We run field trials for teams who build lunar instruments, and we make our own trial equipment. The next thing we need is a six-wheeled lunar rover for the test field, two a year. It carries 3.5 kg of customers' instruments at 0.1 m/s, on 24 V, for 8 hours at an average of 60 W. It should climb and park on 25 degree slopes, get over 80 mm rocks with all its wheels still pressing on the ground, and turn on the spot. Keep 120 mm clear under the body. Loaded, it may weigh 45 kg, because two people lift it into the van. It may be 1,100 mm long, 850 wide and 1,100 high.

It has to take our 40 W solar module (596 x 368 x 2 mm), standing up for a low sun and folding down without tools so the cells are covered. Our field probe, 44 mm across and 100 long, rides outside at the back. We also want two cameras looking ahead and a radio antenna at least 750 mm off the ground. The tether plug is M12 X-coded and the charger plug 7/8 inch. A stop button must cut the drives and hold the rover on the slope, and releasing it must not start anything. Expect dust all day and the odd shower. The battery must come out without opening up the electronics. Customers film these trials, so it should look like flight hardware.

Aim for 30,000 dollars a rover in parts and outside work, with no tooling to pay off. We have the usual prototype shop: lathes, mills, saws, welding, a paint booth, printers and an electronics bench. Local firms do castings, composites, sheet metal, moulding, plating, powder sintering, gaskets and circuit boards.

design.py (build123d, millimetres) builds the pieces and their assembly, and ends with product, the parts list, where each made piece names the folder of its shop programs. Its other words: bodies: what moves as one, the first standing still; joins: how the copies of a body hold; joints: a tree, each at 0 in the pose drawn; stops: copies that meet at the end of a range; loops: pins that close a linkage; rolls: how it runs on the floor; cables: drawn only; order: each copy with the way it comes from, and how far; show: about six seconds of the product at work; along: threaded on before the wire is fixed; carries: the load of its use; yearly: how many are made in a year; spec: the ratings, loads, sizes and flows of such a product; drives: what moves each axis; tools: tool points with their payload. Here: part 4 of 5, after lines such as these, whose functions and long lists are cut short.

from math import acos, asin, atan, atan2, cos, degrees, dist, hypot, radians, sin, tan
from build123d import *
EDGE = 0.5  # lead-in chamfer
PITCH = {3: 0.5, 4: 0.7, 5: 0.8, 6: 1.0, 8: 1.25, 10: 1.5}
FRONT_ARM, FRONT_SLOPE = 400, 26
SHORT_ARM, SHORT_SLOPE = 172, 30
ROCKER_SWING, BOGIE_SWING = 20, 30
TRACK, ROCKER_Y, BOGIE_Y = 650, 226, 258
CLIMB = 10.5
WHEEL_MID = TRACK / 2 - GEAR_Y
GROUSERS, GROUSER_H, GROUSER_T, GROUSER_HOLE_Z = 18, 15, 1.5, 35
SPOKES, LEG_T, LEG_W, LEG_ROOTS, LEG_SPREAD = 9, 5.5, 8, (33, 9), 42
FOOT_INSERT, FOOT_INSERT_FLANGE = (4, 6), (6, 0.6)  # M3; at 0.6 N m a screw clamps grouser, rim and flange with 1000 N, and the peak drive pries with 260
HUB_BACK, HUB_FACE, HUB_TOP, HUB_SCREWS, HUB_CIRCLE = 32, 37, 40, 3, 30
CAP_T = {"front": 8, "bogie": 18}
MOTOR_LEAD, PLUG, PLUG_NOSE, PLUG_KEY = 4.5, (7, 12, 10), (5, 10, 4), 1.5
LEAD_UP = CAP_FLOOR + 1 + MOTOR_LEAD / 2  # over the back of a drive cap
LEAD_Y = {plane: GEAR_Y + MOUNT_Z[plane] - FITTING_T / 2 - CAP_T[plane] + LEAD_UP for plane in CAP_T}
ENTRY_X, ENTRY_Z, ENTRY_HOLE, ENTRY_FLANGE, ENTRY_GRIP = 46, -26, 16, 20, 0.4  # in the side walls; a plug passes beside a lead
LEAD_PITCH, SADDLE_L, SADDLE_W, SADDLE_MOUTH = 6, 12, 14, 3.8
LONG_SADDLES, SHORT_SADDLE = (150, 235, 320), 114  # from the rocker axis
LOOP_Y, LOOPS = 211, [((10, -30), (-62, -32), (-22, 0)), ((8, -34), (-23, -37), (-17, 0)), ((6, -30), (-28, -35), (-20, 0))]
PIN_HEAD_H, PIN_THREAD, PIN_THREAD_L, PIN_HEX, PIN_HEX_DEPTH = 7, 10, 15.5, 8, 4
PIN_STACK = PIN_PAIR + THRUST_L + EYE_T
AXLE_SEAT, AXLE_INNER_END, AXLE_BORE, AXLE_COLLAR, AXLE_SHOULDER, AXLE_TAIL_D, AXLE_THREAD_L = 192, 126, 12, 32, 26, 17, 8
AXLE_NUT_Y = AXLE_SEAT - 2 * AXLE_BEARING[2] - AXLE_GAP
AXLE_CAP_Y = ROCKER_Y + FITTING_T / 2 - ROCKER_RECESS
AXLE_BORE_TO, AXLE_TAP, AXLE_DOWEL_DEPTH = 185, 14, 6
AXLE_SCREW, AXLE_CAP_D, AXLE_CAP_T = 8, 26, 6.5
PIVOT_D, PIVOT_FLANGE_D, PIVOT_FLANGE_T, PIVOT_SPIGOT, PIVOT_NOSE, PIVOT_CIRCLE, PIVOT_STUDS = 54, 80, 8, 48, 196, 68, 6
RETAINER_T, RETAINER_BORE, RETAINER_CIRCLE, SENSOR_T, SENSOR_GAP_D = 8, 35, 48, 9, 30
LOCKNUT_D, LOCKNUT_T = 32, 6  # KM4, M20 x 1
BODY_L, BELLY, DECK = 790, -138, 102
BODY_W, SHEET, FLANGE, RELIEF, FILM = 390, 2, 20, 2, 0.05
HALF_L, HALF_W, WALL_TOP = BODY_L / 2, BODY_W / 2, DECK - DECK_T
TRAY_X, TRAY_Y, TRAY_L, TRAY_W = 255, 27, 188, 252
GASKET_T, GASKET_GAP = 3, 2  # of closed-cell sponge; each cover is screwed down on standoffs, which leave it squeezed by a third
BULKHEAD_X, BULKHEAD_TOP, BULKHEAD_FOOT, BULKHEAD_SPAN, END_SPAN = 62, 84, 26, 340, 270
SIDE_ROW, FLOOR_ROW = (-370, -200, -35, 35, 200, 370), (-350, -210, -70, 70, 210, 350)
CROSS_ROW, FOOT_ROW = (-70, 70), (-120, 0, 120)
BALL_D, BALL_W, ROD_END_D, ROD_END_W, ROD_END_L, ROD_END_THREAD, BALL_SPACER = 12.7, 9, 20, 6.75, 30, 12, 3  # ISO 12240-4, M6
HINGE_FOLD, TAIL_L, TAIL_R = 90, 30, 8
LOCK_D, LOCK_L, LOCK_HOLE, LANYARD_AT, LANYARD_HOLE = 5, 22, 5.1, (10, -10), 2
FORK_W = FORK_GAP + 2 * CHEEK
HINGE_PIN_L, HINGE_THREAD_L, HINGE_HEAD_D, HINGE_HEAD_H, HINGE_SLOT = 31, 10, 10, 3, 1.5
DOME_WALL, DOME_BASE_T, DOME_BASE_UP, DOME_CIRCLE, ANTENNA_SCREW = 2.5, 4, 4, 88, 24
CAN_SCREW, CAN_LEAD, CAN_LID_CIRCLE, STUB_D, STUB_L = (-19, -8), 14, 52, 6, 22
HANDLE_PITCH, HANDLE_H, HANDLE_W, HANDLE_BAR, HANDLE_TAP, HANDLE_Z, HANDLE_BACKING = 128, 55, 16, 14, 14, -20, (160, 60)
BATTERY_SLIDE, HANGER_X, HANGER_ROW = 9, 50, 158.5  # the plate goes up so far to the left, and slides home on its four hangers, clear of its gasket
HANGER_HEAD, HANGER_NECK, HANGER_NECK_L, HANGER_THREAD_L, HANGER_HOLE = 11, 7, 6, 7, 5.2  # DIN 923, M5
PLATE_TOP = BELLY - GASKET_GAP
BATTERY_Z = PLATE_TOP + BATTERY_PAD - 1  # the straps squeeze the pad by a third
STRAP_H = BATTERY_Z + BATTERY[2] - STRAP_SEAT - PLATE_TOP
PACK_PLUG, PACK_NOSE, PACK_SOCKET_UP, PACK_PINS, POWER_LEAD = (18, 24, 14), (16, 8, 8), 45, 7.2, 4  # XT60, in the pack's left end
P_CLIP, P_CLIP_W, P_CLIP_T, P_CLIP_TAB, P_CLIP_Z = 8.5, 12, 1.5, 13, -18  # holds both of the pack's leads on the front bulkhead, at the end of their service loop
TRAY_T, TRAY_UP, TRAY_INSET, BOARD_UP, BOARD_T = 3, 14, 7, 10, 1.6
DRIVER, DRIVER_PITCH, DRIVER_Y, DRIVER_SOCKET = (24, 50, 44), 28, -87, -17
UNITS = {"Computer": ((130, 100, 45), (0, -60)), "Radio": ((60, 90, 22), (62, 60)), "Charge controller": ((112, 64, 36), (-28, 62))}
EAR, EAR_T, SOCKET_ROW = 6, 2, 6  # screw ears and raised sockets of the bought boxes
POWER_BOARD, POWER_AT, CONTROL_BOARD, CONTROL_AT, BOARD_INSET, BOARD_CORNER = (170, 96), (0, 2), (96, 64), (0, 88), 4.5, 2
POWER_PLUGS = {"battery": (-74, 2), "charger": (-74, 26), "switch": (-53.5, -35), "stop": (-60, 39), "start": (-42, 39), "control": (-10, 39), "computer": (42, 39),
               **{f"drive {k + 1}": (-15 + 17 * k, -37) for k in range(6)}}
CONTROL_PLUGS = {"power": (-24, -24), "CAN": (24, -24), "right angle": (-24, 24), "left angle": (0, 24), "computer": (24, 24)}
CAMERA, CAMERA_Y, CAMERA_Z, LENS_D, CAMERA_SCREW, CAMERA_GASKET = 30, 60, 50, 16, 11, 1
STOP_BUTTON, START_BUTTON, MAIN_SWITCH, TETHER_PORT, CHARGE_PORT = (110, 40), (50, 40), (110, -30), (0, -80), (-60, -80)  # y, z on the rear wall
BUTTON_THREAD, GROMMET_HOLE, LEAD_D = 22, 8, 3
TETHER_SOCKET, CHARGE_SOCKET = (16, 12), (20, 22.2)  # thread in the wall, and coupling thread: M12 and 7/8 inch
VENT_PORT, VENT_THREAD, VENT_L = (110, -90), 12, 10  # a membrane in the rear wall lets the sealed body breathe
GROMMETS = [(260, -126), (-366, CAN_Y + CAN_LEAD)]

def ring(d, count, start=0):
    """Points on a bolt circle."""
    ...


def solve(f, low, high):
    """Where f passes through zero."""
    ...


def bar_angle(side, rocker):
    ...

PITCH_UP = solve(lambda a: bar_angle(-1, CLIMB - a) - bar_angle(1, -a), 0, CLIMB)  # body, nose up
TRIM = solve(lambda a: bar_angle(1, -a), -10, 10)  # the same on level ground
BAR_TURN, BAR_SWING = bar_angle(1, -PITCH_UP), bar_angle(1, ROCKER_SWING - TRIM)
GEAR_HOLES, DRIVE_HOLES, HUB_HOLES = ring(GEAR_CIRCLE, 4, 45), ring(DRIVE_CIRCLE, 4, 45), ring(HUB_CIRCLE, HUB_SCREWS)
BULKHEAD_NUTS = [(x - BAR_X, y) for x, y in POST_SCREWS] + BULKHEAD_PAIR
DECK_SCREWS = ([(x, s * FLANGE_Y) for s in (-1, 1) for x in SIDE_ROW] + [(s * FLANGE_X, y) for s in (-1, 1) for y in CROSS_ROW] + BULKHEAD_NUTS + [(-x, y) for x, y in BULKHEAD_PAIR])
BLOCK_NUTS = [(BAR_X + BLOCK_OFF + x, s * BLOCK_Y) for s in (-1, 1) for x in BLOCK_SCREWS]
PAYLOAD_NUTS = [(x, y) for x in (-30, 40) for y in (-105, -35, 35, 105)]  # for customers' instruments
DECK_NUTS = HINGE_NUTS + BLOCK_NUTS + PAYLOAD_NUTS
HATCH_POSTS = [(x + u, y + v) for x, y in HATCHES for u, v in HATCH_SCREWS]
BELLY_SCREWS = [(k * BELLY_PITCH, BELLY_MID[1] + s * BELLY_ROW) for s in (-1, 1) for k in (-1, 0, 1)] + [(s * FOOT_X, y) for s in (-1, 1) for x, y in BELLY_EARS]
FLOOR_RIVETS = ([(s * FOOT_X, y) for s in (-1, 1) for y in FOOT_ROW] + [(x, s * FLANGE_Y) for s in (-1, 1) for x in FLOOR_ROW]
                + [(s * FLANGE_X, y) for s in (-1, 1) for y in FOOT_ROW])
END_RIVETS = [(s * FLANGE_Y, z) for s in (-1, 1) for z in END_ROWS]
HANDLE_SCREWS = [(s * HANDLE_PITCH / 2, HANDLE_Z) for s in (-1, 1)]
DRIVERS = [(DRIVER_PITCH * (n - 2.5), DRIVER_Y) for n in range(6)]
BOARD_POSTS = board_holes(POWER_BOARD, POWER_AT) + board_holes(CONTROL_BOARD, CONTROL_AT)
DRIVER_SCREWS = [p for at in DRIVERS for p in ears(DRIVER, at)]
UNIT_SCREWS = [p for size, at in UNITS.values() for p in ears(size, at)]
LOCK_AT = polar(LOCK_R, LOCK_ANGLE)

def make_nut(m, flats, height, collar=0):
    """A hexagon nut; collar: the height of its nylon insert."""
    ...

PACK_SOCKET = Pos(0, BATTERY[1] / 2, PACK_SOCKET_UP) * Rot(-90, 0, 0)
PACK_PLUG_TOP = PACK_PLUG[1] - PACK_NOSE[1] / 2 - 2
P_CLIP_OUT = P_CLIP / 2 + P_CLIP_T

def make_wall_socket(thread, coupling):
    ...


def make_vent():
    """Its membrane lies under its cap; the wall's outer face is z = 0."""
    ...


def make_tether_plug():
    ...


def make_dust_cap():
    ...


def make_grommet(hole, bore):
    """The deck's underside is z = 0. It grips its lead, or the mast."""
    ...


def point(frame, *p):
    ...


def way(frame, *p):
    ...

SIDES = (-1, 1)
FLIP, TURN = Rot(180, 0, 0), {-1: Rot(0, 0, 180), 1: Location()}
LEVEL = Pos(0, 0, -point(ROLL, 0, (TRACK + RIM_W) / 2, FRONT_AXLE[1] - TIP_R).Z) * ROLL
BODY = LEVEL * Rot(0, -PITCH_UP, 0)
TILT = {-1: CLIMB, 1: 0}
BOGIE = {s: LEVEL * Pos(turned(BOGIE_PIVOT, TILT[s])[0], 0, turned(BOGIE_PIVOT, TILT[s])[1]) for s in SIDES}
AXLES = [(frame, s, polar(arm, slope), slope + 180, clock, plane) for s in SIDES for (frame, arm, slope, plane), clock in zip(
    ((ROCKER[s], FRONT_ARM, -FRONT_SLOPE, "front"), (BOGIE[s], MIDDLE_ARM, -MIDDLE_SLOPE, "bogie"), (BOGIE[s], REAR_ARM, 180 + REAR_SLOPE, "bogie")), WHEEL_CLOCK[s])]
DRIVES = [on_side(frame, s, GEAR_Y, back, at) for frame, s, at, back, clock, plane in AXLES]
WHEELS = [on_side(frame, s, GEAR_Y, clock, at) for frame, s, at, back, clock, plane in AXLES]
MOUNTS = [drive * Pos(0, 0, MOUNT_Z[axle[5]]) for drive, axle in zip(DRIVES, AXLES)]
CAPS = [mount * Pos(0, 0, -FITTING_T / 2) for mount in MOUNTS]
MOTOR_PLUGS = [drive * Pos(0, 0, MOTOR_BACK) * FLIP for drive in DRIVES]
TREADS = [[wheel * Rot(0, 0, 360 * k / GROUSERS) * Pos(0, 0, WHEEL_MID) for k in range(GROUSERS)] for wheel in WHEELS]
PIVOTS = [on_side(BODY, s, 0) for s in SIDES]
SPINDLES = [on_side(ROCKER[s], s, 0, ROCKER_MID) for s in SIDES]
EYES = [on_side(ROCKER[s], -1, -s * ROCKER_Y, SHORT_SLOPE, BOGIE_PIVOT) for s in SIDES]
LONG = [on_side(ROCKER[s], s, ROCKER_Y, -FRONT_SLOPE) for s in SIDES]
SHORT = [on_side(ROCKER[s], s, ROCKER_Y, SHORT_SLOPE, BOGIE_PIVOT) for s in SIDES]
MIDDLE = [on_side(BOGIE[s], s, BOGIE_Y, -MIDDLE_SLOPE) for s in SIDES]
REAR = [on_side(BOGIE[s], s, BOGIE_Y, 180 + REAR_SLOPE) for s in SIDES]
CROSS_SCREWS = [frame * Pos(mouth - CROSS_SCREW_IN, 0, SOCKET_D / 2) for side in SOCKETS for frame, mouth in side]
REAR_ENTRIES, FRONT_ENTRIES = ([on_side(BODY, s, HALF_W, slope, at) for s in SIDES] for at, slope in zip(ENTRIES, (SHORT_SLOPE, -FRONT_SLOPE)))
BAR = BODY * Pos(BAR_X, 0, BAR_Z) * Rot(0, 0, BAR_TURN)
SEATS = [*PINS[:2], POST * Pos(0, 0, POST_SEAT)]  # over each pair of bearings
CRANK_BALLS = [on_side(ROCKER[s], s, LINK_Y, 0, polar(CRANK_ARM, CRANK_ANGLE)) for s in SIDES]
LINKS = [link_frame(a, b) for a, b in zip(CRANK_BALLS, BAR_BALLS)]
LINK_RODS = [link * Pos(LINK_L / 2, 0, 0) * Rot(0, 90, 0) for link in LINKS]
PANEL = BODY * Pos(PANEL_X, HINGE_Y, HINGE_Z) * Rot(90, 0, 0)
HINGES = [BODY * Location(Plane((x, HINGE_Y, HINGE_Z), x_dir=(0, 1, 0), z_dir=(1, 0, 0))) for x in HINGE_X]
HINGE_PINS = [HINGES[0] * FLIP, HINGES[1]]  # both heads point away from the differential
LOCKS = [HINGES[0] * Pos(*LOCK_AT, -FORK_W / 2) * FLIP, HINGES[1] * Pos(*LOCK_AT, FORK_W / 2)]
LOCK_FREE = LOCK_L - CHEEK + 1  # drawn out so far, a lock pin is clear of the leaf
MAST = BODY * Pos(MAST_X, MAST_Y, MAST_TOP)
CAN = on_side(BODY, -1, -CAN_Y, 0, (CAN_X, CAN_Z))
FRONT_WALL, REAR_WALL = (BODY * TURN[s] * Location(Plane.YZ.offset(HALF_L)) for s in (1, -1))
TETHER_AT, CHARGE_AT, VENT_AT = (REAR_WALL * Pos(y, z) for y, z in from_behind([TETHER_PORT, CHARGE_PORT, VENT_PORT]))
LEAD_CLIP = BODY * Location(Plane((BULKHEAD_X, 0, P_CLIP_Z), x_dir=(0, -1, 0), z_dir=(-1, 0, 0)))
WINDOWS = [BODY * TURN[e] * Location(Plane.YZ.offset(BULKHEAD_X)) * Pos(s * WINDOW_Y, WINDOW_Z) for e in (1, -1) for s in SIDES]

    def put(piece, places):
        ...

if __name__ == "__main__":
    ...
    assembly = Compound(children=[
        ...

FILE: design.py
        TETHER_AT * make_wall_socket(*TETHER_SOCKET),  # Wall socket-1
        TETHER_AT * Pos(0, 0, -SHEET) * FLIP * make_nut(TETHER_SOCKET[0], 19, 3),  # Socket nut-1
        TETHER_AT * make_tether_plug(),  # Tether plug-1
        CHARGE_AT * make_wall_socket(*CHARGE_SOCKET),  # Charge socket-1
        CHARGE_AT * Pos(0, 0, -SHEET) * FLIP * make_nut(CHARGE_SOCKET[0], 24, 3),  # Charge socket nut-1
        CHARGE_AT * make_dust_cap(),  # Dust cap-1
        VENT_AT * make_vent(),  # Vent-1
        VENT_AT * Pos(0, 0, -SHEET) * FLIP * make_nut(VENT_THREAD, 15, 3),  # Vent nut-1
        *put(make_grommet(GROMMET_HOLE, LEAD_D), [BODY * Pos(x, y, WALL_TOP) for x, y in GROMMETS]),  # Grommet
    ])


# ---------------------------------------------------------------- Product

SIDE_NAMES = ("right", "left")
WHEEL_NAMES = [f"{side} {place} wheel" for side in SIDE_NAMES for place in ("front", "middle", "rear")]
CARRIERS = [f"{side} {part}" for side in SIDE_NAMES for part in ("rocker", "bogie", "bogie")]


def copies(name, count, k=0):
    """The names of the k-th set of so many copies."""
    return [f"{name}-{k * count + n + 1}" for n in range(count)]


def sets(k, **counts):
    """The k-th set of several pieces: sets(1, Hub=1, Hub_screw=3)."""
    return [copy for name, count in counts.items() for copy in copies(name.replace("_", " "), count, k)]


def of_drive(k, name):
    """The copy on the k-th drive, of a piece that the front drives have in a form of their own."""
    return f"{name}-{k - k // 3}" if k % 3 else f"Front {name.lower()}-{k // 3 + 1}"


def xyz(vector):
    return [round(v, 4) for v in vector]


def axis(frame, direction=(0, 0, 1)):
    return {"at": xyz(frame.position), "axis": xyz(way(frame, *direction))}


def thread(male, d, pitch, start, end):
    return {"male": male, "d": d, "pitch": pitch, "from": list(start), "to": list(end)}


ALU, ALU_SHEET, STEEL = "aluminium 6061-T6", "aluminium 5052-H32", "stainless steel 303"
BLUE, BLACK, FOIL, SERVO_ORANGE = "#2f7be6 paint", "#141416 paint", "#d9761e copper", "#c8681a"
MADE = {
    (ALU_SHEET, "aluminium"): ["Floor", "Side plate", "Backing channel", "Bulkhead", "Front plate", "Rear plate", "Deck", "Hatch", "Front tray", "Rear tray", "Battery plate", "Battery strap", "Inner skin", "Outer skin", "Handle backing"],
    (ALU_SHEET, BLACK): ["Rim", "Grouser"],
    ("PET", FOIL): ["Side film", "Deck film", "Hatch film", "Floor film", "Front film", "Rear film"],  # metallised foil off the roll, not plated here
    ("PET", "#303034 plastic"): ["Panel cover"],
    (ALU, "aluminium"): ["Pivot housing", "Axle spacer", "Pivot spacer", "Bearing retainer", "Crank", "Long rocker tube", "Short rocker tube", "Middle bogie tube", "Rear bogie tube",
                         "Seat spacer", "Differential housing", "Differential bar", "Stop block", "Front drive housing", "Drive housing", "Shaft spacer", "Housing spacer",
                         "Seal carrier", "Hub", "Hub cap", "Panel insert", "Hinge leaf", "Hinge foot", "Mast clamp", "Mast foot"],
    ("aluminium 7075-T6", "aluminium"): ["Mast", "Mast tip"],
    (ALU, BLUE): ["Rocker fitting", "Bogie eye", "Bogie knuckle", "Drive mount", "Drive cap", "Front drive cap"],
    (ALU, "#8b8c92 paint"): ["Upright rib", "Cross rib"],
    (ALU, "#c8681a paint"): ["Canister bracket"],
    (STEEL, BLUE): ["Axle cap"],
    (STEEL, "stainless steel"): ["Ball spacer", "Wheel shaft", "Hinge pin"],
    ("stainless steel 420", "stainless steel"): ["Rocker axle", "Pivot pin", "Pin spacer", "Thrust spacer", "Thrust collar", "Link rod"],  # bar bought quenched and tempered, yield 600 MPa
    ("phosphor bronze", "bronze"): ["Hinge bush"],
    ("PA12", "#f4f2ec plastic"): ["Spoke set"],
    ("PA12", BLACK): ["Dome", "Dome base"],
    ("PA12", "#303034 plastic"): ["Lead saddle", "Rest post"],
    ("PA12", "#f02a20 paint"): ["Canister", "Canister lid"],
    ("foam", "#202020 foam"): ["Panel core", "Battery pad", "Hatch gasket", "Belly gasket"],  # the core is rigid PVC foam of 100 kg/m3, the others soft closed-cell EPDM sponge
    ("rubber EPDM", "black rubber"): ["Camera gasket"],
    ("felt", "grey felt"): ["Dust ring", "Bogie dust ring"],
    ("FR4", "green"): ["Power board", "Controller board"]}
STANDARD = {
    "Body rivet": "RIVET 4x4", "Bulkhead rivet": "RIVET 4x5", "Grouser rivet": "RIVET 3x3.5", "Clinch nut": "CLINCH M4", "Pivot stud": "STUD M5x20", "Strap stud": "STUD M5x12",
    "Tray standoff": "STANDOFF M4x14", "Board standoff": "STANDOFF M3x10", "Hatch standoff": "STANDOFF M4x5", "Belly standoff": "STANDOFF M4x4", "Canister insert": "INSERT M4x8", "Rest pad": "FOOT 20x3",
    "Pin washer": "ISO7089 M10", "Bar washer": "ISO7089 M12", "Clip screw": "ISO7380 M4x10", "Clip nut": "ISO10511 M4",
    "Pivot nut": "ISO7040 M5", "Strap nut": "ISO7040 M5", "Hanger nut": "ISO4032 M5", "Bar end nut": "ISO7040 M6", "Hinge nut": "ISO7040 M6", "Pin nut": "ISO7040 M10", "Jam nut": "ISO4035 M6",
    "Axle dowel": "ISO2338 3x10", "Crank dowel": "ISO2338 6x16", "Axle screw": "ISO10642 M8x16", "Hatch screw": "ISO7380 M4x8", "Belly screw": "ISO7380 M4x8",
    "Deck screw": "ISO7380 M4x8", "Payload screw": "ISO7380 M4x8", "Handle screw": "ISO7380 M6x16", "Crank screw": "ISO7380 M5x16", "Pinch screw": "ISO7380 M4x16", "Stop screw": "ISO7380 M4x20", "Crank pin screw": "ISO7380 M6x20",
    "Bar end screw": "ISO7380 M6x25", "Wheel screw": "ISO7380 M5x12", "Leaf screw": "ISO7380 M4x10", "Foot screw": "ISO10642 M4x10", "Clamp screw": "ISO7380 M4x10",
    "Tray screw": "ISO7380 M4x10", "Antenna screw": "ISO7380 M3x10", "Instrument screw": "ISO7380 M3x8", "Canister screw": "ISO7380 M4x30", "Board screw": "ISO7380 M3x6",
    "Unit screw": "ISO7380 M3x6", "Camera screw": "ISO7380 M3x8", "Retainer screw": "ISO4762 M3x25", "Drive screw": "ISO4762 M4x45", "Hub screw": "ISO4762 M4x10",
    "Mast pinch screw": "ISO7380 M4x30", "Cross screw": "ISO10642 M4x30", "Differential screw": "ISO10642 M4x12", "Motor screw": "ISO10642 M3x40",
    "Spoke screw": "ISO7380 M3x10", "Lid screw": "TAPPING 2.9x9.5", "Sleeve screw": "TAPPING 2.9x9.5", "Dome screw": "TAPPING 2.9x13",
    **{f"{name} bearing {part} ring": f"BEARING {number}" for name, number in (("Wheel", 6903), ("Rocker", 6004), ("Pin", 6001)) for part in ("inner", "outer")}}  # the rocker and pin bearings are bought with rubber seals, as 6004-2RS and 6001-2RS
GEARMOTOR = "brushless servo gear motor 24 V 22 W, 400:1, with Hall sensors, encoder and power-off brake 0.02 N m"
LEAD_PLUG = "keyed 12-way plug 2 A, moulded on its lead"
ROD_END = "rod end M6 female, ISO 12240-4"
ENCODER = "absolute magnetic ring encoder 5 V, 17 bore"
BOUGHT = {  # name, material, finish, grams, threads
    "Gearmotor": (GEARMOTOR, "steel", "blackened steel", 525, [thread(False, 3, 0.5, (x, y, 0), (x, y, -11)) for x, y in GEAR_HOLES]),
    "Gearmotor output": (GEARMOTOR, "steel", "steel", 22, []),
    "Shaft seal": ("PTFE lip seal 20 x 26 x 4", "PTFE", "black plastic", 2, []),
    "Pin seal": ("lip seal 16 x 22 x 3", "rubber NBR", "black rubber", 1, []),
    "Rod end": (ROD_END, "steel", "stainless steel", 22, [thread(False, 6, 1, (ROD_END_L, 0, 0), (ROD_END_L - ROD_END_THREAD, 0, 0))]),
    "Rod end ball": (ROD_END, "steel", "chrome", 5, []),
    "Rocker encoder": (ENCODER, "aluminium", "black plastic", 35, []),
    "Rocker encoder rotor": (ENCODER, "steel", "steel", 25, []),
    "Axle locknut": ("locknut KM4, M20 x 1", "steel", "blackened steel", 19, [thread(False, 20, 1, (0, 0, 0), (0, 0, LOCKNUT_T))]),
    "Circlip": ("circlip DIN 472 28 x 1.2", "stainless spring steel 301", "stainless steel", 2, []),
    "Bogie stop pin": ("hardened dowel pin ISO 8734, 8 x 30", "steel", "steel", 12, []),
    "Front motor plug": (f"straight {LEAD_PLUG}", "PA6", "black plastic", 2, []),
    "Motor plug": (f"angled {LEAD_PLUG}", "PA6", "black plastic", 3, []),
    "Driver plug": (f"straight {LEAD_PLUG}", "PA6", "black plastic", 2, []),
    "Wall grommet": ("slit grommet for a 16 mm hole and one 4.5 mm cable", "rubber EPDM", "black rubber", 2, []),
    "Twin wall grommet": ("slit grommet for a 16 mm hole and two 4.5 mm cables", "rubber EPDM", "black rubber", 2, []),
    "Front cap grommet": ("slit edge grommet for a notch 7 x 6.5 and a 4.5 mm cable", "rubber EPDM", "black rubber", 1, []),
    "Cap grommet": ("slit edge grommet for a notch 7 x 16.5 and a 4.5 mm cable", "rubber EPDM", "black rubber", 2, []),
    "Window edging": ("rubber U edging strip for a 2 mm sheet, 435 long", "rubber EPDM", "black rubber", 8, []),
    "Grommet": ("cable grommet for an 8 mm hole", "rubber EPDM", "black rubber", 1, []),
    "Mast grommet": ("grommet for a 20 mm hole and a 16 mm tube", "rubber EPDM", "black rubber", 1, []),
    "Spoke insert": ("flanged heat-set insert M3 x 6, for a 4.0 hole", "brass", "brass", 0.4, [thread(False, 3, 0.5, (0, 0, 0), (0, 0, -FOOT_INSERT[1]))]),
    "Battery plug": ("angled two-pole XT60 plug 30 A, keyed, moulded on its leads", "PA6", "#e8c020 plastic", 12, []),
    "Lead clip": ("P-clip for a bundle of 8 mm, with an M4 hole", "PA6", "black plastic", 1, []),
    "Friction washer": ("friction washer of moulded brake lining, 6.4 x 24 x 1.5", "bakelite", "#4a4038 plastic", 1, []),
    "Disc spring stack": ("six disc springs DIN 2093 A 12.5 in three nested pairs, 5.1 free, 1000 N at 4.6", "stainless spring steel 301", "stainless steel", 3, []),
    "Hanger screw": (f"shoulder screw DIN 923 M5, shoulder {HANGER_NECK} x {HANGER_NECK_L}", "stainless steel 303", "stainless steel", 5, [thread(True, 5, 0.8, (0, 0, 0), (0, 0, -HANGER_THREAD_L))]),
    "Lock pin": ("detent pin 5 x 18 grip with lanyard, hardened stainless", "stainless steel 420", "stainless steel", 5, []),
    "Solar laminate": ("flexible solar module 36 V 40 W", "PET", "#14204a plastic", 620, []),
    "Antenna": ("omnidirectional antenna 2.4 GHz", "ABS", "white plastic", 110, [thread(False, 3, 0.5, (x, y, 0), (x, y, 8)) for x, y in ring(2 * ANTENNA_SCREW, 2)]),
    "Instrument": ("field probe sensor module, USB 5 V 1 W", "aluminium", "aluminium", 260, [thread(False, 5, 0.8, (0, 0, 0), (0, 0, -8)), thread(False, 3, 0.5, (*CAN_SCREW, 0), (*CAN_SCREW, -7))]),
    "Probe": ("probe tip with M5 stud", "brass", "#e8d0a8 paint", 7, [thread(True, 5, 0.8, (0, 0, 0), (0, 0, -9))]),
    "Handle": ("bow handle 55 high, 128 between its two M6 threads", "aluminium", "#202020 paint", 137, [thread(False, 6, 1, (y, 0, 0), (y, 0, HANDLE_TAP)) for y, z in HANDLE_SCREWS]),
    "Battery": ("lithium-ion battery pack 24 V 30 Ah 720 Wh of 42 cells 21700, with protection board, 20 A fuse, thermistor, XT60 socket and hold-down recesses", "ABS", "#20304a plastic", 4000, []),
    "Motor driver": ("brushless servo driver 24 V 5 A with brake output, CAN", "aluminium", "#303030 paint", 85, []),
    "Computer": ("fanless computer 12 V 12 W", "aluminium", "#404448 paint", 720, []),
    "Radio": ("radio modem 2.4 GHz, USB 5 V 3 W", "aluminium", "aluminium", 170, []),
    "Charge controller": ("dual-input MPPT charge controller 24 V 5 A", "ABS", "#1c64b4 plastic", 380, []),
    "Camera": ("monochrome camera 1 MP with lens, USB 5 V 1.5 W", "aluminium", "#202020 paint", 60, [thread(False, 3, 0.5, (k * CAMERA_SCREW, k * CAMERA_SCREW, 0), (k * CAMERA_SCREW, k * CAMERA_SCREW, -6)) for k in (-1, 1)]),
    "Stop button": ("latching emergency stop switch 22 mm, normally closed, 24 V 3 A", "PA6", "#d01818 plastic", 45, [thread(True, BUTTON_THREAD, 1, (0, 0, 0), (0, 0, -12))]),
    "Start button": ("push button 22 mm, normally open, with 24 V lamp, 3 A", "PA6", "#1c9c48 plastic", 35, [thread(True, BUTTON_THREAD, 1, (0, 0, 0), (0, 0, -12))]),
    "Main switch": ("three-pole rotary main switch 22 mm, off / charge / run, 48 V 20 A", "PA6", "black plastic", 45, [thread(True, BUTTON_THREAD, 1, (0, 0, 0), (0, 0, -12))]),
    "Switch nut": ("ring nut M22 x 1", "PA6", "black plastic", 3, [thread(False, BUTTON_THREAD, 1, (0, 0, 0), (0, 0, 6))]),
    "Wall socket": ("M12 X-coded Ethernet panel socket", "brass", "chrome", 22, [thread(True, TETHER_SOCKET[0], 1.5, (0, 0, 0), (0, 0, -14)), thread(True, TETHER_SOCKET[1], 1, (0, 0, 3), (0, 0, 13))]),
    "Socket nut": ("panel nut M16 x 1.5", "brass", "chrome", 3, [thread(False, TETHER_SOCKET[0], 1.5, (0, 0, 0), (0, 0, 3))]),
    "Charge socket": ("7/8 inch power panel socket, 60 V 12 A", "brass", "chrome", 40, [thread(True, CHARGE_SOCKET[0], 1.5, (0, 0, 0), (0, 0, -14)), thread(True, CHARGE_SOCKET[1], 1.59, (0, 0, 3), (0, 0, 13))]),
    "Charge socket nut": ("panel nut M20 x 1.5", "brass", "chrome", 5, [thread(False, CHARGE_SOCKET[0], 1.5, (0, 0, 0), (0, 0, 3))]),
    "Vent": ("screw-in membrane vent M12 x 1.5, IP67", "PA6", "black plastic", 2, [thread(True, VENT_THREAD, 1.5, (0, 0, 0), (0, 0, -VENT_L))]),
    "Vent nut": ("panel nut M12 x 1.5", "brass", "chrome", 2, [thread(False, VENT_THREAD, 1.5, (0, 0, 0), (0, 0, 3))]),
    "Dust cap": ("7/8 inch dust cap", "PA6", "black plastic", 4, [thread(False, CHARGE_SOCKET[1], 1.59, (0, 0, 4), (0, 0, 13))]),
    "Tether plug": ("M12 X-coded cable plug", "brass", "#b8b8b8 plastic", 24, [thread(False, 12, 1, (0, 0, 4), (0, 0, 13))])}
THREADS = {
    "Rocker axle": [thread(True, 20, 1, (0, 0, AXLE_NUT_Y - AXLE_THREAD_L), (0, 0, AXLE_NUT_Y)), thread(False, AXLE_SCREW, PITCH[AXLE_SCREW], (0, 0, AXLE_CAP_Y - EDGE), (0, 0, AXLE_CAP_Y - EDGE - AXLE_TAP))],
    "Pivot pin": [thread(True, PIN_THREAD, PITCH[PIN_THREAD], (0, 0, -PIN_STACK), (0, 0, -PIN_STACK - PIN_THREAD_L))],
    "Hinge pin": [thread(True, 6, PITCH[6], (0, 0, HINGE_THREAD_L - HINGE_PIN_L), (0, 0, -HINGE_PIN_L))]}

pieces = {name: {"folder": name.lower().replace(" ", "_"), "material": material, "finish": finish} for (material, finish), names in MADE.items() for name in names}
pieces |= {name: {"bought": size} for name, size in STANDARD.items()}
pieces |= {name: {"bought": what, "material": material, "finish": finish, "grams": grams, **({"threads": threads} if threads else {})} for name, (what, material, finish, grams, threads) in BOUGHT.items()}
for name, threads in THREADS.items():
    pieces[name]["threads"] = threads
pieces["Circlip"]["flexible"] = True
for name in ("Spoke screw", "Axle screw"):
    pieces[name]["finish"] = "blackened steel"
for name in ("Hub screw", "Wheel screw", "Leaf screw", "Cross screw", "Crank pin screw", "Instrument screw"):
    pieces[name]["finish"] = "stainless steel"
for name in ("Side film", "Panel cover"):
    pieces[name]["set"] = True  # cut flat; the folds come as it is wrapped and taped

bodies = {"right bogie": []}
for k, side in enumerate(SIDE_NAMES):
    bodies[f"{side} rocker"] = [*sets(k, Rocker_axle=1, Rocker_bearing_inner_ring=2, Axle_spacer=1, Axle_locknut=1, Rocker_encoder_rotor=1, Axle_dowel=1, Axle_cap=1, Axle_screw=1, Rocker_fitting=1, Crank=1, Crank_screw=2,
                                      Crank_dowel=1, Long_rocker_tube=1, Short_rocker_tube=1, Bogie_eye=1, Pinch_screw=1, Bogie_stop_pin=1, Pivot_pin=1, Pin_bearing_inner_ring=2, Pin_spacer=1,
                                      Thrust_collar=1, Bogie_dust_ring=1, Pin_washer=1, Pin_nut=1, Crank_pin_screw=1, Lead_saddle=4), *sets(2 * k, Cross_screw=4, Rod_end_ball=1, Ball_spacer=1)]
    bodies[f"{side} bogie"] = [*sets(k, Bogie_knuckle=1, Middle_bogie_tube=1, Rear_bogie_tube=1, Pin_bearing_outer_ring=2, Seat_spacer=1, Circlip=1, Pin_seal=1), *copies("Cross screw", 4, 2 * k + 1)]
    bodies[f"{side} link"] = sets(k, Link_rod=1, Jam_nut=2, Rod_end=2)
for k, wheel in enumerate(WHEEL_NAMES):
    bodies[CARRIERS[k]] += [*[of_drive(k, name) for name in ("Drive housing", "Motor plug", "Drive cap", "Cap grommet")],
                            *sets(k, Drive_mount=1, Gearmotor=1, Wheel_bearing_outer_ring=2, Housing_spacer=1, Seal_carrier=1, Shaft_seal=1, Motor_screw=4, Drive_screw=4)]
    bodies[wheel] = sets(k, Gearmotor_output=1, Wheel_shaft=1, Wheel_bearing_inner_ring=2, Shaft_spacer=1, Hub=1, Spoke_set=1, Rim=1, Grouser=GROUSERS, Spoke_screw=2 * SPOKES,
                         Spoke_insert=2 * SPOKES, Grouser_rivet=2 * SPOKES, Hub_cap=1, Hub_screw=HUB_SCREWS, Wheel_screw=1)
bodies["differential bar"] = [*sets(0, Differential_bar=1, Bar_washer=2, Thrust_spacer=2), *sets(2, Pivot_pin=1, Pin_bearing_inner_ring=2, Pin_spacer=1, Pin_washer=1, Pin_nut=1),
                              *sets(1, Rod_end_ball=1, Ball_spacer=1), *sets(3, Rod_end_ball=1, Ball_spacer=1), *sets(0, Bar_end_screw=2, Bar_end_nut=2)]
bodies["panel"] = sets(0, Inner_skin=1, Panel_core=1, Panel_insert=2, Outer_skin=1, Panel_cover=1, Solar_laminate=1, Rest_post=2, Rest_pad=2, Upright_rib=2, Cross_rib=1, Hinge_leaf=2, Leaf_screw=8, Hinge_bush=2)
LOCK_NAMES = ("rear lock pin", "front lock pin")
bodies |= {name: sets(k, Lock_pin=1) for k, name in enumerate(LOCK_NAMES)}

# The sheet that each clinch nut sits in, in the order of the copies
NUT_SHEETS = [sheet for sheet, count in (("Side plate-1", len(SIDE_ROW)), ("Side plate-2", len(SIDE_ROW)), ("Rear plate-1", len(CROSS_ROW)), ("Front plate-1", len(CROSS_ROW)),
                                         ("Bulkhead-1", len(BULKHEAD_NUTS)), ("Bulkhead-2", len(BULKHEAD_NUTS)), ("Deck-1", len(DECK_NUTS))) for _ in range(count)]


def clinch_nuts(sheet):
    return [f"Clinch nut-{n + 1}" for n, name in enumerate(NUT_SHEETS) if name == sheet]


def joined(how, host, guests):
    return [[guest, host, how] for guest in guests]


joins = [[f"Clinch nut-{n + 1}", sheet, "press"] for n, sheet in enumerate(NUT_SHEETS)]
joins += joined("press", "Battery plate-1", copies("Strap stud", 4)) + joined("press", "Floor-1", copies("Tray standoff", 8)) + joined("press", "Front tray-1", copies("Board standoff", len(BOARD_POSTS)))
joins += joined("press", "Deck-1", copies("Hatch standoff", len(HATCH_POSTS))) + joined("press", "Floor-1", copies("Belly standoff", len(BELLY_SCREWS)))
joins += joined("press", "Canister-1", copies("Canister insert", 2))  # like the spokes' inserts: knurled, and melted in with a hot tip
joins += [["Battery pad-1", "Battery plate-1", "glue"], ["Belly gasket-1", "Floor-1", "glue"], *joined("glue", "Front plate-1", copies("Camera gasket", 2)), ["Battery plug-1", "Battery-1", "press"], ["Mast tip-1", "Mast-1", "glue"]]
joins += [[f"{wall} film-1", f"{plate}-1", "glue"] for wall, plate in (("Deck", "Deck"), ("Floor", "Floor"), ("Front", "Front plate"), ("Rear", "Rear plate"))]  # all film is taped on
joins += joined("glue", "Inner skin-1", ["Panel core-1", "Solar laminate-1", *sets(0, Panel_insert=2, Rest_post=2)]) + joined("glue", "Outer skin-1", ["Panel core-1", "Panel cover-1", *copies("Panel insert", 2)])
joins += joined("glue", "Panel cover-1", sets(0, Upright_rib=2, Cross_rib=1)) + joined("clamp", "Mast-1", ["Mast foot-1", "Mast clamp-1"])
joins += [["Pin seal-3", "Differential housing-1", "press"]] + joined("glue", "Differential bar-1", copies("Bar washer", 2))
for k in range(6):
    joins += joined("press", f"Spoke set-{k + 1}", copies("Spoke insert", 2 * SPOKES, k))
    joins += [[f"Shaft seal-{k + 1}", f"Seal carrier-{k + 1}", "press"], [of_drive(k, "Motor plug"), f"Gearmotor-{k + 1}", "press"], [f"Driver plug-{k + 1}", f"Motor driver-{k + 1}", "press"]]
for n in (1, 2):
    joins += joined("press", f"Side plate-{n}", copies("Pivot stud", PIVOT_STUDS, n - 1))
    joins += [[f"{guest}-{n}", f"{host}-{n}", how] for guest, host, how in (
        ("Side film", "Side plate", "glue"), ("Dust ring", "Pivot housing", "glue"), ("Hatch film", "Hatch", "glue"), ("Hatch gasket", "Hatch", "glue"), ("Crank dowel", "Rocker fitting", "press"), ("Bogie stop pin", "Bogie eye", "press"),
        ("Axle dowel", "Rocker axle", "press"), ("Rocker encoder rotor", "Rocker axle", "glue"), ("Hinge bush", "Hinge leaf", "glue"), ("Pin seal", "Bogie knuckle", "press"),
        ("Wall grommet", "Side plate", "press"), ("Twin wall grommet", "Side plate", "press"), ("Bogie dust ring", "Bogie eye", "glue"), ("Rest pad", "Rest post", "glue"),
        ("Long rocker tube", "Rocker fitting", "glue"), ("Short rocker tube", "Rocker fitting", "glue"), ("Short rocker tube", "Bogie eye", "glue"),
        ("Middle bogie tube", "Bogie knuckle", "glue"), ("Rear bogie tube", "Bogie knuckle", "glue"))]
    joins += [[f"{tube} tube-{n}", mount, "glue"] for tube, mount in zip(("Long rocker", "Middle bogie", "Rear bogie"), copies("Drive mount", 3, n - 1))]
    joins += [[saddle, f"{tube} rocker tube-{n}", "glue"] for saddle, tube in zip(copies("Lead saddle", 4, n - 1), ("Long", "Long", "Long", "Short"))]
    joins += joined("glue", f"Bulkhead-{n}", copies("Window edging", 2, n - 1))
# Screws in tapped metal, the hanger nuts and both axle locknuts are set with medium threadlocker, which also seals the covers' screws. Rivet holes are reamed together as the shell goes up.
# The shell's seams and corner reliefs, the deck's edge and the flanges on its holes are bedded in polyurethane sealant, and both boards are varnished
END_WALLS, SIDE_WALLS = ["Front plate-1", "Rear plate-1"], copies("Side plate", 2)
joins += [[end, side, "glue"] for end in END_WALLS for side in SIDE_WALLS] + [[wall, plate, "glue"] for wall in END_WALLS + SIDE_WALLS for plate in ("Floor-1", "Deck-1")]

NOSE_UP, NOSE_DOWN = (0, -1, 0), (0, 1, 0)
ROCKER_NOW = CLIMB - PITCH_UP + TRIM
ROCKER_DOWN = solve(lambda a: bar_angle(-1, a) - BAR_SWING, -30, 0) + TRIM
ROCKER_RANGE = [ROCKER_DOWN - ROCKER_NOW, ROCKER_SWING - ROCKER_NOW]
BOGIE_RANGE = {s: [-BOGIE_SWING - TILT[s], BOGIE_SWING - TILT[s]] for s in SIDES}
joints = [
    {"name": "right bogie", "type": "hinge", "on": "right bogie", "moves": "right rocker", **axis(BOGIE[-1], NOSE_UP), "range": BOGIE_RANGE[-1], "holds_by": "load"},
    {"name": "right rocker", "type": "hinge", "on": "right rocker", "moves": "body", **axis(BODY, NOSE_DOWN), "range": ROCKER_RANGE, "holds_by": "load"},
    {"name": "left rocker", "type": "hinge", "on": "body", "moves": "left rocker", **axis(BODY, NOSE_UP), "holds_by": "load"},
    {"name": "left bogie", "type": "hinge", "on": "left rocker", "moves": "left bogie", **axis(BOGIE[1], NOSE_UP), "range": BOGIE_RANGE[1], "holds_by": "load"},
    {"name": "differential", "type": "hinge", "on": "body", "moves": "differential bar", **axis(BAR), "holds_by": "load"},
    *[{"name": f"{side} link", "type": "ball", "on": f"{side} rocker", "moves": f"{side} link", **axis(LINKS[k], (1, 0, 0))} for k, side in enumerate(SIDE_NAMES)],
    *[{"name": wheel, "type": "hinge", "on": CARRIERS[k], "moves": wheel, "at": xyz(point(WHEELS[k], 0, 0, WHEEL_MID)), "axis": xyz(way(LEVEL, 0, 1, 0))} for k, wheel in enumerate(WHEEL_NAMES)],
    *[{"name": name, "type": "slide", "on": "body", "moves": name, **axis(lock), "range": [0, LOCK_FREE], "comes_out": True} for name, lock in zip(LOCK_NAMES, LOCKS)],
    # The lock pins hold the panel upright and folded. Between, friction holds 8 N m, and its weight asks 5.4 at most:
    # of each spring stack's 1000 N, 900 pass the cheeks and press two washer faces, at a radius of 7.6 and a friction of 0.3
    {"name": "panel", "type": "hinge", "on": "body", "moves": "panel", **axis(PANEL, (-1, 0, 0)), "range": [0, HINGE_FOLD], "after": dict.fromkeys(LOCK_NAMES, LOCK_FREE),
     "holds_by": ["Friction washer-1", "Hinge leaf-1"]}]
stops = [{"joint": "right rocker", "at": at, "between": ["Differential bar-1", block]} for at, block in zip(ROCKER_RANGE, copies("Stop block", 2))]
stops += [{"joint": f"{side} bogie", "at": at, "between": sets(k, Bogie_knuckle=1, Bogie_stop_pin=1)} for k, (s, side) in enumerate(zip(SIDES, SIDE_NAMES)) for at in BOGIE_RANGE[s]]
stops += [{"joint": "panel", "at": 0, "between": ["Hinge leaf-1", "Hinge foot-1"]}, {"joint": "panel", "at": HINGE_FOLD, "between": ["Rest pad-1", "Deck-1"]}]


# Order of assembly

def step(names, frame=None, direction=(0, 0, 1), travel=60):
    """Puts copies, or a group, in from a direction of the frame."""
    put = {"put": [names] if isinstance(names, str) else names}
    return put | {"from": xyz(way(frame, *direction)), "travel": travel} if frame else put


def group(name, *steps):
    return {"group": name, "steps": list(steps)}


OUT, IN = (0, 0, 1), (0, 0, -1)


def bearing(name, n):
    return [f"{name} bearing inner ring-{n}", f"{name} bearing outer ring-{n}"]


def side_steps(k):
    n, pivot = k + 1, PIVOTS[k]
    return [group(f"pivot {n}", step(f"Pivot housing-{n}"), step(bearing("Rocker", 2 * n - 1), pivot, IN), step(f"Pivot spacer-{n}", pivot, IN), step(f"Axle spacer-{n}", pivot, IN),
                  step(bearing("Rocker", 2 * n), pivot, IN), step(f"Rocker axle-{n}", pivot, OUT, 90), step(f"Axle dowel-{n}", pivot), step(f"Axle locknut-{n}", pivot, IN),
                  step(f"Bearing retainer-{n}", pivot, IN), step(sets(k, Rocker_encoder=1, Rocker_encoder_rotor=1), pivot, IN), step(copies("Retainer screw", 3, k), pivot, IN)),
            group(f"side {n}", step(f"Side plate-{n}"), step(copies("Pivot stud", PIVOT_STUDS, k), pivot), step(clinch_nuts(f"Side plate-{n}"), BODY, IN, 10), step(f"Backing channel-{n}", pivot, IN),
                  step(f"@pivot {n}", pivot, IN, 90), step(copies("Pivot nut", PIVOT_STUDS, k), pivot, IN, 70))]

def pin_bearing_steps(k):
    n, seat = k + 1, SEATS[k]
    return [step(bearing("Pin", 2 * n - 1), seat, IN), step(f"Seat spacer-{n}", seat, IN), step(f"Pin spacer-{n}", seat, IN), step(bearing("Pin", 2 * n), seat, IN), step(f"Circlip-{n}", seat, IN),
            step(f"Pin seal-{n}", seat)]


def drive_steps(k):
    n, drive = k + 1, DRIVES[k]
    return [group(f"cap {n}", step(of_drive(k, "Drive cap")), step(of_drive(k, "Cap grommet"), drive, OUT, 25)),
            group(f"shaft {n}", step(f"Wheel shaft-{n}"), step(bearing("Wheel", 2 * n - 1), drive), step(f"Shaft spacer-{n}", drive), step(f"Housing spacer-{n}", drive), step(bearing("Wheel", 2 * n), drive)),
            group(f"seal {n}", step(f"Seal carrier-{n}"), step(f"Shaft seal-{n}", drive, IN)),
            group(f"drive {n}", step(of_drive(k, "Drive housing")), step(sets(k, Gearmotor=1, Gearmotor_output=1), drive, IN, 110), step(f"@shaft {n}", drive), step(f"@seal {n}", drive),
                  step(copies("Motor screw", 4, k), drive))]


def mount_steps(k):
    """The lead is plugged into the open back of the drive, and the cap closes over it."""
    n, drive = k + 1, DRIVES[k]
    return [step(f"@drive {n}", drive), step(of_drive(k, "Motor plug"), drive, IN, 30), step(f"@cap {n}", drive, IN, 25), step(copies("Drive screw", 4, k), drive, IN)]


def wheel_steps(k):
    def tread(g, fastener):
        return [step(f"Grouser-{k * GROUSERS + g + 1}", TREADS[k][g], (1, 0, 0), 20), step(copies(fastener, 2, k * SPOKES + g // 2), TREADS[k][g], (1, 0, 0), 20)]
    return [group(f"spokes {k + 1}", step(f"Spoke set-{k + 1}"), *[step(copies("Spoke insert", 2, k * SPOKES + n), foot, (1, 0, 0), 10) for n, foot in enumerate(TREADS[k][::2])]),
            group(WHEEL_NAMES[k], step(f"Rim-{k + 1}"), *[s for g in range(1, GROUSERS, 2) for s in tread(g, "Grouser rivet")], step(f"@spokes {k + 1}", WHEELS[k], OUT, 110),
                  *[s for g in range(0, GROUSERS, 2) for s in tread(g, "Spoke screw")])]


def suspension_steps(k):
    n, along, spindle = k + 1, (1, 0, 0), SPINDLES[k]
    screw = lambda i: step(f"Cross screw-{8 * k + i}", CROSS_SCREWS[8 * k + i - 1], OUT, 35)
    mount = lambda i: step(f"Drive mount-{3 * k + i}", MOUNTS[3 * k + i - 1], (-1, 0, 0), 40)
    return [group(f"bogie {n}", step(f"Bogie knuckle-{n}"), *pin_bearing_steps(k), step(f"Middle bogie tube-{n}", MIDDLE[k], along), screw(5), step(f"Rear bogie tube-{n}", REAR[k], along), screw(6),
                  mount(2), screw(7), mount(3), screw(8), *mount_steps(3 * k + 1), *mount_steps(3 * k + 2), step(f"Pivot pin-{n}", spindle, OUT, 80), step(f"Thrust collar-{n}", spindle, IN)),
            group(f"rocker {n}", step(f"Rocker fitting-{n}"), step(f"Crank dowel-{n}", spindle, IN), step(f"Crank-{n}", spindle, IN), step(copies("Crank screw", 2, k), spindle, IN),
                  step(f"Long rocker tube-{n}", LONG[k], along), screw(1), step(f"Short rocker tube-{n}", SHORT[k], (-1, 0, 0)), screw(2), step(f"Bogie eye-{n}", SHORT[k], (-1, 0, 0), 40), screw(3),
                  step(copies("Lead saddle", 4, k), spindle, IN, 20), step(f"Pinch screw-{n}", EYES[k], IN), step(f"Bogie stop pin-{n}", spindle), step(f"Bogie dust ring-{n}", spindle),
                  mount(1), screw(4), *mount_steps(3 * k), step(f"@bogie {n}", spindle), step(f"Pin washer-{n}", spindle, IN), step(f"Pin nut-{n}", spindle, IN))]


def link_steps(k):
    """The link hangs on the crank first, then on the bar."""
    n, rod = k + 1, LINK_RODS[k]
    end = lambda i: sets(2 * k + i, Rod_end=1, Rod_end_ball=1)
    return [group(f"link {n}", step(f"Link rod-{n}"), step(f"Jam nut-{2 * n - 1}", rod, IN), step(f"Jam nut-{2 * n}", rod), step(end(0), rod, IN), step(end(1), rod)),
            step(f"Ball spacer-{2 * n - 1}", CRANK_BALLS[k]), step(f"Ball spacer-{2 * n}", BAR), step(f"@link {n}", CRANK_BALLS[k]), step(f"Crank pin screw-{n}", CRANK_BALLS[k]),
            step(f"Bar end screw-{n}", BAR), step(f"Bar end nut-{n}", BAR, IN, 20)]


FOOT_RIVETS, HULL_RIVETS = 2 * len(FOOT_ROW), len(FLOOR_RIVETS)
order = [
    *side_steps(0), *side_steps(1),
    *[group(f"bulkhead {n}", step(f"Bulkhead-{n}"), step(clinch_nuts(f"Bulkhead-{n}"), BODY, IN, 10), step(copies("Window edging", 2, n - 1), WINDOWS[2 * n - 1], IN, 20)) for n in (1, 2)],
    group("front wall", step("Front plate-1"), step(clinch_nuts("Front plate-1"), BODY, IN, 10), step(copies("Camera gasket", 2), FRONT_WALL, IN, 20), step(sets(0, Camera=2, Mast_foot=1, Mast_clamp=1), FRONT_WALL, IN), step(sets(0, Camera_screw=4, Clamp_screw=4), FRONT_WALL)),
    group("canister", step("Canister-1"), step(copies("Canister insert", 2), CAN, (1, 0, 0)), step("Instrument-1", CAN, IN, 140), step(["Probe-1", "Instrument screw-1"], CAN),
          step("Canister lid-1", CAN, IN), step(copies("Lid screw", 3), CAN, IN)),
    group("rear wall", step("Rear plate-1"), step(clinch_nuts("Rear plate-1"), BODY, IN, 10), step("Rear film-1", REAR_WALL), step(sets(0, Stop_button=1, Start_button=1, Main_switch=1, Wall_socket=1, Charge_socket=1, Vent=1), REAR_WALL),
          step(sets(0, Switch_nut=3, Socket_nut=1, Charge_socket_nut=1, Vent_nut=1), REAR_WALL, IN), step("Canister bracket-1", REAR_WALL), step("@canister", REAR_WALL), step(copies("Canister screw", 2), REAR_WALL, IN)),
    group("front tray", step("Front tray-1"), step(copies("Board standoff", len(BOARD_POSTS)), BODY, IN), step(sets(0, Power_board=1, Controller_board=1, Motor_driver=6), BODY),
          step(sets(0, Board_screw=len(BOARD_POSTS), Unit_screw=len(DRIVER_SCREWS)), BODY)),
    group("rear tray", step("Rear tray-1"), step([f"{name}-1" for name in UNITS], BODY), step(copies("Unit screw", len(UNIT_SCREWS), 2), BODY)),
    group("deck", step("Deck-1"), step(clinch_nuts("Deck-1") + copies("Hatch standoff", len(HATCH_POSTS)), BODY, IN, 10), step("Deck film-1", BODY), step(sets(0, Grommet=2, Mast_grommet=1), BODY)),
    *[group(f"hatch {n}", step(f"Hatch-{n}"), step(f"Hatch gasket-{n}", BODY, IN), step(f"Hatch film-{n}", BODY)) for n in (1, 2)],
    group("battery", step("Battery plate-1"), step(copies("Strap stud", 4), BODY, IN), step("Battery pad-1", BODY), step("Battery-1", BODY), step(copies("Battery strap", 2), BODY, OUT, 110),
          step(copies("Strap nut", 4), BODY, OUT, 100), step("Battery plug-1", BODY, (0, 1, 0), 30)),
    group("bar", step("Differential bar-1"), step("Bar washer-1", BAR, IN), step("Bar washer-2", BAR)),
    group("differential", step("Differential housing-1"), *pin_bearing_steps(2), step("Thrust spacer-2", BAR), step("@bar", BAR), step("Pivot pin-3", BAR, OUT, 80),
          step("Thrust spacer-1", BAR, IN), step("Pin washer-3", BAR, IN), step("Pin nut-3", BAR, IN)),
    group("mast", step("Mast-1"), step("Mast tip-1", MAST)),
    *[s for k in range(6) for s in drive_steps(k)], *suspension_steps(0), *suspension_steps(1), *[s for k in range(6) for s in wheel_steps(k)],
    group("dome", step("Dome base-1"), step("Antenna-1", MAST), step(copies("Antenna screw", 2), MAST, IN), step("Dome-1", MAST, OUT, 100), step(copies("Dome screw", 3), MAST, IN)),
    group("panel", step("Inner skin-1"), step("Panel core-1", PANEL), step(copies("Panel insert", 2), PANEL), step("Outer skin-1", PANEL), step("Panel cover-1", PANEL), step("Solar laminate-1", PANEL, IN),
          step(copies("Rest post", 2), PANEL, IN), step(copies("Rest pad", 2), PANEL, IN),
          step(copies("Hinge leaf", 2), PANEL, (0, -1, 0)), step(copies("Leaf screw", 8), PANEL), step(copies("Upright rib", 2), PANEL), step("Cross rib-1", PANEL), step(copies("Hinge bush", 2), HINGES[0], OUT, 15)),

    step("Floor-1"), step(copies("Tray standoff", 8), BODY, IN), step(copies("Belly standoff", len(BELLY_SCREWS)), BODY), step(copies("Hanger screw", 4), BODY, IN), step(copies("Hanger nut", 4), BODY),
    step("@bulkhead 1", BODY, OUT, 110), step("Lead clip-1", LEAD_CLIP), step("Clip screw-1", LEAD_CLIP), step("Clip nut-1", LEAD_CLIP, IN), step("@bulkhead 2", BODY, OUT, 250), step(copies("Body rivet", FOOT_RIVETS), BODY, IN),
    step("@side 1", PIVOTS[0], OUT, 90), step("@side 2", PIVOTS[1], OUT, 90), step(copies("Bulkhead rivet", 6, 0), BODY, (1, 0, 0), 20), step(copies("Bulkhead rivet", 6, 1), BODY, (-1, 0, 0), 20),
    step("@front wall", FRONT_WALL), step("@rear wall", REAR_WALL), step(copies("Body rivet", HULL_RIVETS)[FOOT_RIVETS:], BODY, IN),
    step(copies("Body rivet", len(END_RIVETS), 4), FRONT_WALL), step(copies("Body rivet", len(END_RIVETS), 5), REAR_WALL),
    step(["Floor film-1", "Belly gasket-1"], BODY, IN), step("Front film-1", FRONT_WALL), step("Side film-1", PIVOTS[0]), step("Side film-2", PIVOTS[1]),
    *[s for n, wall in ((1, FRONT_WALL), (2, REAR_WALL)) for s in (step(f"Handle-{n}", wall), step(f"Handle backing-{n}", wall, IN), step(copies("Handle screw", 2, n - 1), wall, IN))],
    # Each rocker goes on with its three leads in their saddles. Their free plugs pass through the wall, and the slit grommets follow from inside while the deck is off
    *[s for k in range(2) for s in (step(f"Dust ring-{k + 1}", PIVOTS[k]), step(f"@rocker {k + 1}", PIVOTS[k]), step(f"Axle cap-{k + 1}", PIVOTS[k]), step(f"Axle screw-{k + 1}", PIVOTS[k]),
                                    step(sets(k, Wall_grommet=1, Twin_wall_grommet=1), PIVOTS[k], IN, 20))],
    step("@deck", BODY), step(copies("Deck screw", len(DECK_SCREWS)) + copies("Payload screw", len(PAYLOAD_NUTS)), BODY),
    # The trays go in, and are screwed and plugged, through the hatches
    step("@front tray", BODY, OUT, 260), step("@rear tray", BODY, OUT, 260), step(copies("Tray screw", 8), BODY, OUT, 260), step(copies("Driver plug", 6), BODY, OUT, 200),
    step("@differential", BODY), step(copies("Differential screw", 4), BODY), step(copies("Stop block", 2), BODY), step(copies("Stop screw", len(BLOCK_NUTS)), BODY),
    *link_steps(0), *link_steps(1),
    *[s for k, p in enumerate(WHEELS) for s in (step(f"Hub-{k + 1}", p), step(f"@{WHEEL_NAMES[k]}", p, OUT, 100), step(f"Hub cap-{k + 1}", p), step(sets(k, Hub_screw=HUB_SCREWS, Wheel_screw=1), p))],
    step("@mast", BODY, OUT, 170), step(copies("Mast pinch screw", 2), FRONT_WALL), step("@dome", BODY), step("Sleeve screw-1", BODY, (0, 1, 0)),
    step(copies("Hinge foot", 2), BODY), step(copies("Foot screw", 4), BODY), step("@panel", BODY, OUT, 30), step(copies("Friction washer", 4), BODY, (0, 1, 0), 25),
    *[s for k, p in enumerate(HINGE_PINS) for s in (step(f"Disc spring stack-{k + 1}", p, OUT, 15), step(f"Hinge pin-{k + 1}", p, OUT, 35), step(f"Hinge nut-{k + 1}", p, IN, 15), step(f"Lock pin-{k + 1}", LOCKS[k], OUT, 28))],
    # The pack is plugged in while it lies under the belly. Its leads' loop folds down onto it as it goes up, and the plate's screws lift it off its hangers
    {"put": ["@battery"], "path": [xyz(way(BODY, *move)) for move in ((0, 0, GASKET_GAP - GASKET_T), (0, BATTERY_SLIDE, 0), (0, 0, -110))]},
    step(copies("Belly screw", len(BELLY_SCREWS)), BODY, IN), *[step(f"@hatch {n}", BODY) for n in (1, 2)], step(copies("Hatch screw", len(HATCH_POSTS)), BODY),
    step(["Tether plug-1", "Dust cap-1"], REAR_WALL)]


def put_in(steps):
    return [copy for s in steps for copy in (put_in(s["steps"]) if "group" in s else s["put"]) if copy[0] != "@"]


moving = {copy for body in bodies.values() for copy in body}
bodies["body"] = [copy for copy in put_in(order) if copy not in moving]


# Cables

def cable(d, colour, *corners):
    """A cable through (body, point) corners, each rounded with a radius of at least three diameters."""
    ways = [(b[1] - a[1]).normalized() for a, b in zip(corners, corners[1:])]
    through = [[corners[0][0], xyz(corners[0][1]), xyz(ways[0])]]
    for (body, p), before, after, a, b in zip(corners[1:-1], ways, ways[1:], corners, corners[2:]):
        leg = min(d * max(3.2 * tan(radians(before.get_angle(after) / 2)), 1), 0.95 * (p - a[1]).length, 0.95 * (b[1] - p).length)
        through += [[body, xyz(p - before * leg), xyz(before)], [body, xyz(p + after * leg), xyz(after)]]
    return {"d": d, "finish": f"{colour} rubber", "through": through + [[corners[-1][0], xyz(corners[-1][1]), xyz(ways[-1])]]}


def on(body, frame, *points):
    return [(body, point(frame, *p)) for p in points]


def inside(d, colour, *points):
    return cable(d, colour, *on("body", BODY, *points))


def above(p, z):
    return p[0], p[1], z


def rise(plug, z):
    return [plug, above(plug, z)]


def drop(plug, z):
    return [above(plug, z), plug]


def hop(d, colour, a, b, z):
    """From one socket up to the height z, across, and down into another."""
    return inside(d, colour, *rise(a, z), *drop(b, z))


def lane(y, z, s=1):
    """Through the windows of both bulkheads, toward the front (1) or the rear (-1)."""
    return [(-s * (BULKHEAD_X + 30), y, z), (s * (BULKHEAD_X + 30), y, z)]


TRAY_TOP = BELLY + TRAY_UP + TRAY_T
PLUG_TOP = BELLY + TRAY_UP + BOARD_UP + BOARD_T


def power_plug(name, pin=0, ahead=0):
    """pin, ahead: how far to the left of the plug's middle, and ahead of it."""
    return TRAY_X + POWER_AT[0] + POWER_PLUGS[name][0] + ahead, TRAY_Y + POWER_AT[1] + POWER_PLUGS[name][1] + pin, PLUG_TOP


def control_plug(name):
    return TRAY_X + CONTROL_AT[0] + CONTROL_PLUGS[name][0], TRAY_Y + CONTROL_AT[1] + CONTROL_PLUGS[name][1], PLUG_TOP


def driver_plug(n, y):
    return TRAY_X + DRIVERS[n][0], TRAY_Y + DRIVERS[n][1] + y, TRAY_TOP + DRIVER[2] + SOCKET_ROW


def unit_plug(name, along):
    size, (x, y) = UNITS[name]
    u, v = (0, along) if size[1] > size[0] else (along, 0)
    return -TRAY_X + x + u, TRAY_Y + y + v, TRAY_TOP + size[2] + SOCKET_ROW


def switch_lead(terminal, pole):
    """Straight out of the back of the main switch."""
    return [(WALL_IN + x, MAIN_SWITCH[0] + 4 * terminal, MAIN_SWITCH[1] + 4 * pole) for x in (42, 70)]


def beside(body, tube, s, *points):
    """Points by a tube of the side s: along it, above it (below it on a rear bogie tube, which points backward), and from the centre plane."""
    return on(body, tube, *[(x, -s * up, y - (BOGIE_Y if "bogie" in body else ROCKER_Y)) for x, up, y in points])


def motor_cable(k):
    """From the driver through the side wall, and along the tubes to the motor. It hangs in a loop at the rocker's pivot, and has a bow of slack at the bogie's."""
    (i, place), s = divmod(k, 3), AXLES[k][1]
    rocker, bogie, near, far, groove = f"{SIDE_NAMES[i]} rocker", f"{SIDE_NAMES[i]} bogie", LEAD_Y["front"], LEAD_Y["bogie"], LEAD_PITCH / 2
    n, hole, up = 3 * i + 2 - place, (0, groove, -groove)[place], (groove, -groove, groove)[place]
    wall, tube, saddle, outward = (REAR_ENTRIES, SHORT, SHORT_ARM - SHORT_SADDLE, -1) if place else (FRONT_ENTRIES, LONG, LONG_SADDLES[0], 1)
    entry = wall[i] * Pos(hole, 0)
    x, _, z = point(BODY.inverse() * entry, 0, 0, 0)
    plug, y, high = driver_plug(n, DRIVER_SOCKET), s * (120 - 8 * place), ENTRY_Z - 5 * i
    run = on("body", BODY, above(plug, plug[2] + PLUG[2]), above(plug, high), (plug[0] - 35 * (1 - i), y, high), (BULKHEAD_X + 30, y, z), (x, y, z))
    down, *loop = LOOPS[place]
    run += on("body", entry, *[(outward * u, -s * v, LOOP_Y - HALF_W) for u, v in ((0, 0), down)])
    run += beside(rocker, tube[i], s, *[(saddle + outward * u, up + v, out) for (u, v), out in zip(loop, (LOOP_Y, near))])
    if place == 0:
        run += beside(rocker, LONG[i], s, (LONG_SADDLES[-1] + 14, up, near), (FRONT_ARM - 42, 0, near), (FRONT_ARM, 0, near))
        return cable(MOTOR_LEAD, SERVO_ORANGE, *run, *on(rocker, MOTOR_PLUGS[k], (0, 0, PLUG[2])))
    if place == 1:  # it turns back ahead of the pivot's nut
        run += beside(rocker, SHORT[i], s, (20, up, near)) + beside(bogie, MIDDLE[i], s, (22, 0, near), (72, 0, near), (110, 0, far))
    else:  # it passes over that nut, and bows up behind it
        run += beside(rocker, SHORT[i], s, (saddle - 14, up, near), (0, 18, near)) + beside(bogie, REAR[i], s, (55, 0, near), (105, -30, far), (150, 0, far))
    return cable(MOTOR_LEAD, SERVO_ORANGE, *run, *on(bogie, CAPS[k], (PLUG[1] - PLUG[0] / 2, 0, LEAD_UP - CAP_T["bogie"])))


def battery_cable(colour, pole):
    """From the pack's plug, in a service loop that lies on the pack, through the clip to the power board. The loop is 400 long; with the pack on the ground, 270 would be taut."""
    x, y, z = point(PACK_SOCKET, pole * PACK_PINS / 2, -PACK_PLUG_TOP, PACK_PLUG[2] / 2)
    apart = pole * P_CLIP / 4
    lying, held, clip = PLATE_TOP + STRAP_H + SHEET + POWER_LEAD + 1 + apart, P_CLIP_Z + apart, BULKHEAD_X - P_CLIP_OUT
    return inside(POWER_LEAD, colour, *rise((x, y, BATTERY_Z + z), lying), (x, 75, lying), (-45, 35, lying), (-45, -85, lying), (clip, -85, lying), (clip, -15 - apart / 2, held), (clip, 42, held),
                  *drop(power_plug("battery", pole * PACK_PINS / 2), held))


def lanyard(k):
    """From a lock pin's knob to the cheek of its foot."""
    side = SIDES[k] * FORK_W / 2
    out = lambda z: side + SIDES[k] * z
    return cable(1, "grey", *on(LOCK_NAMES[k], HINGES[k], *[(LOCK_AT[0] + x, LOCK_AT[1], out(4)) for x in (3, 14)]), *on("body", HINGES[k], (24, 2, out(22)), (*LANYARD_AT, out(14)), (*LANYARD_AT, side)))


WALL_IN = -HALF_L
CAMERA_BACK = HALF_L - SHEET - CAMERA_GASKET - CAMERA
ENCODER_Y = AXLE_NUT_Y - RETAINER_T - SENSOR_T / 2
cables = [motor_cable(k) for k in range(6)]
cables += [hop(4, "red", power_plug(f"drive {n + 1}"), driver_plug(n, 16), -52) for n in range(6)]
cables += [hop(3, "blue", driver_plug(n + 1, -6), driver_plug(n, 4), -56) for n in range(5)]
cables += [inside(3, "blue", *rise(control_plug("CAN"), -56), (TRAY_X + 88, 0, -56), (TRAY_X + 92, TRAY_Y + DRIVER_Y + 4, -56), *drop(driver_plug(5, 4), -56)),
           hop(3, "grey", power_plug("control"), control_plug("power"), -84)]
cables += [inside(3, "grey", (0, s * ENCODER_Y, PIVOT_D / 2), (0, s * ENCODER_Y, 42), (110, s * 128, 42), *drop(control_plug(f"{side} angle"), 42 + 5 * s)) for s, side in zip(SIDES, SIDE_NAMES)]
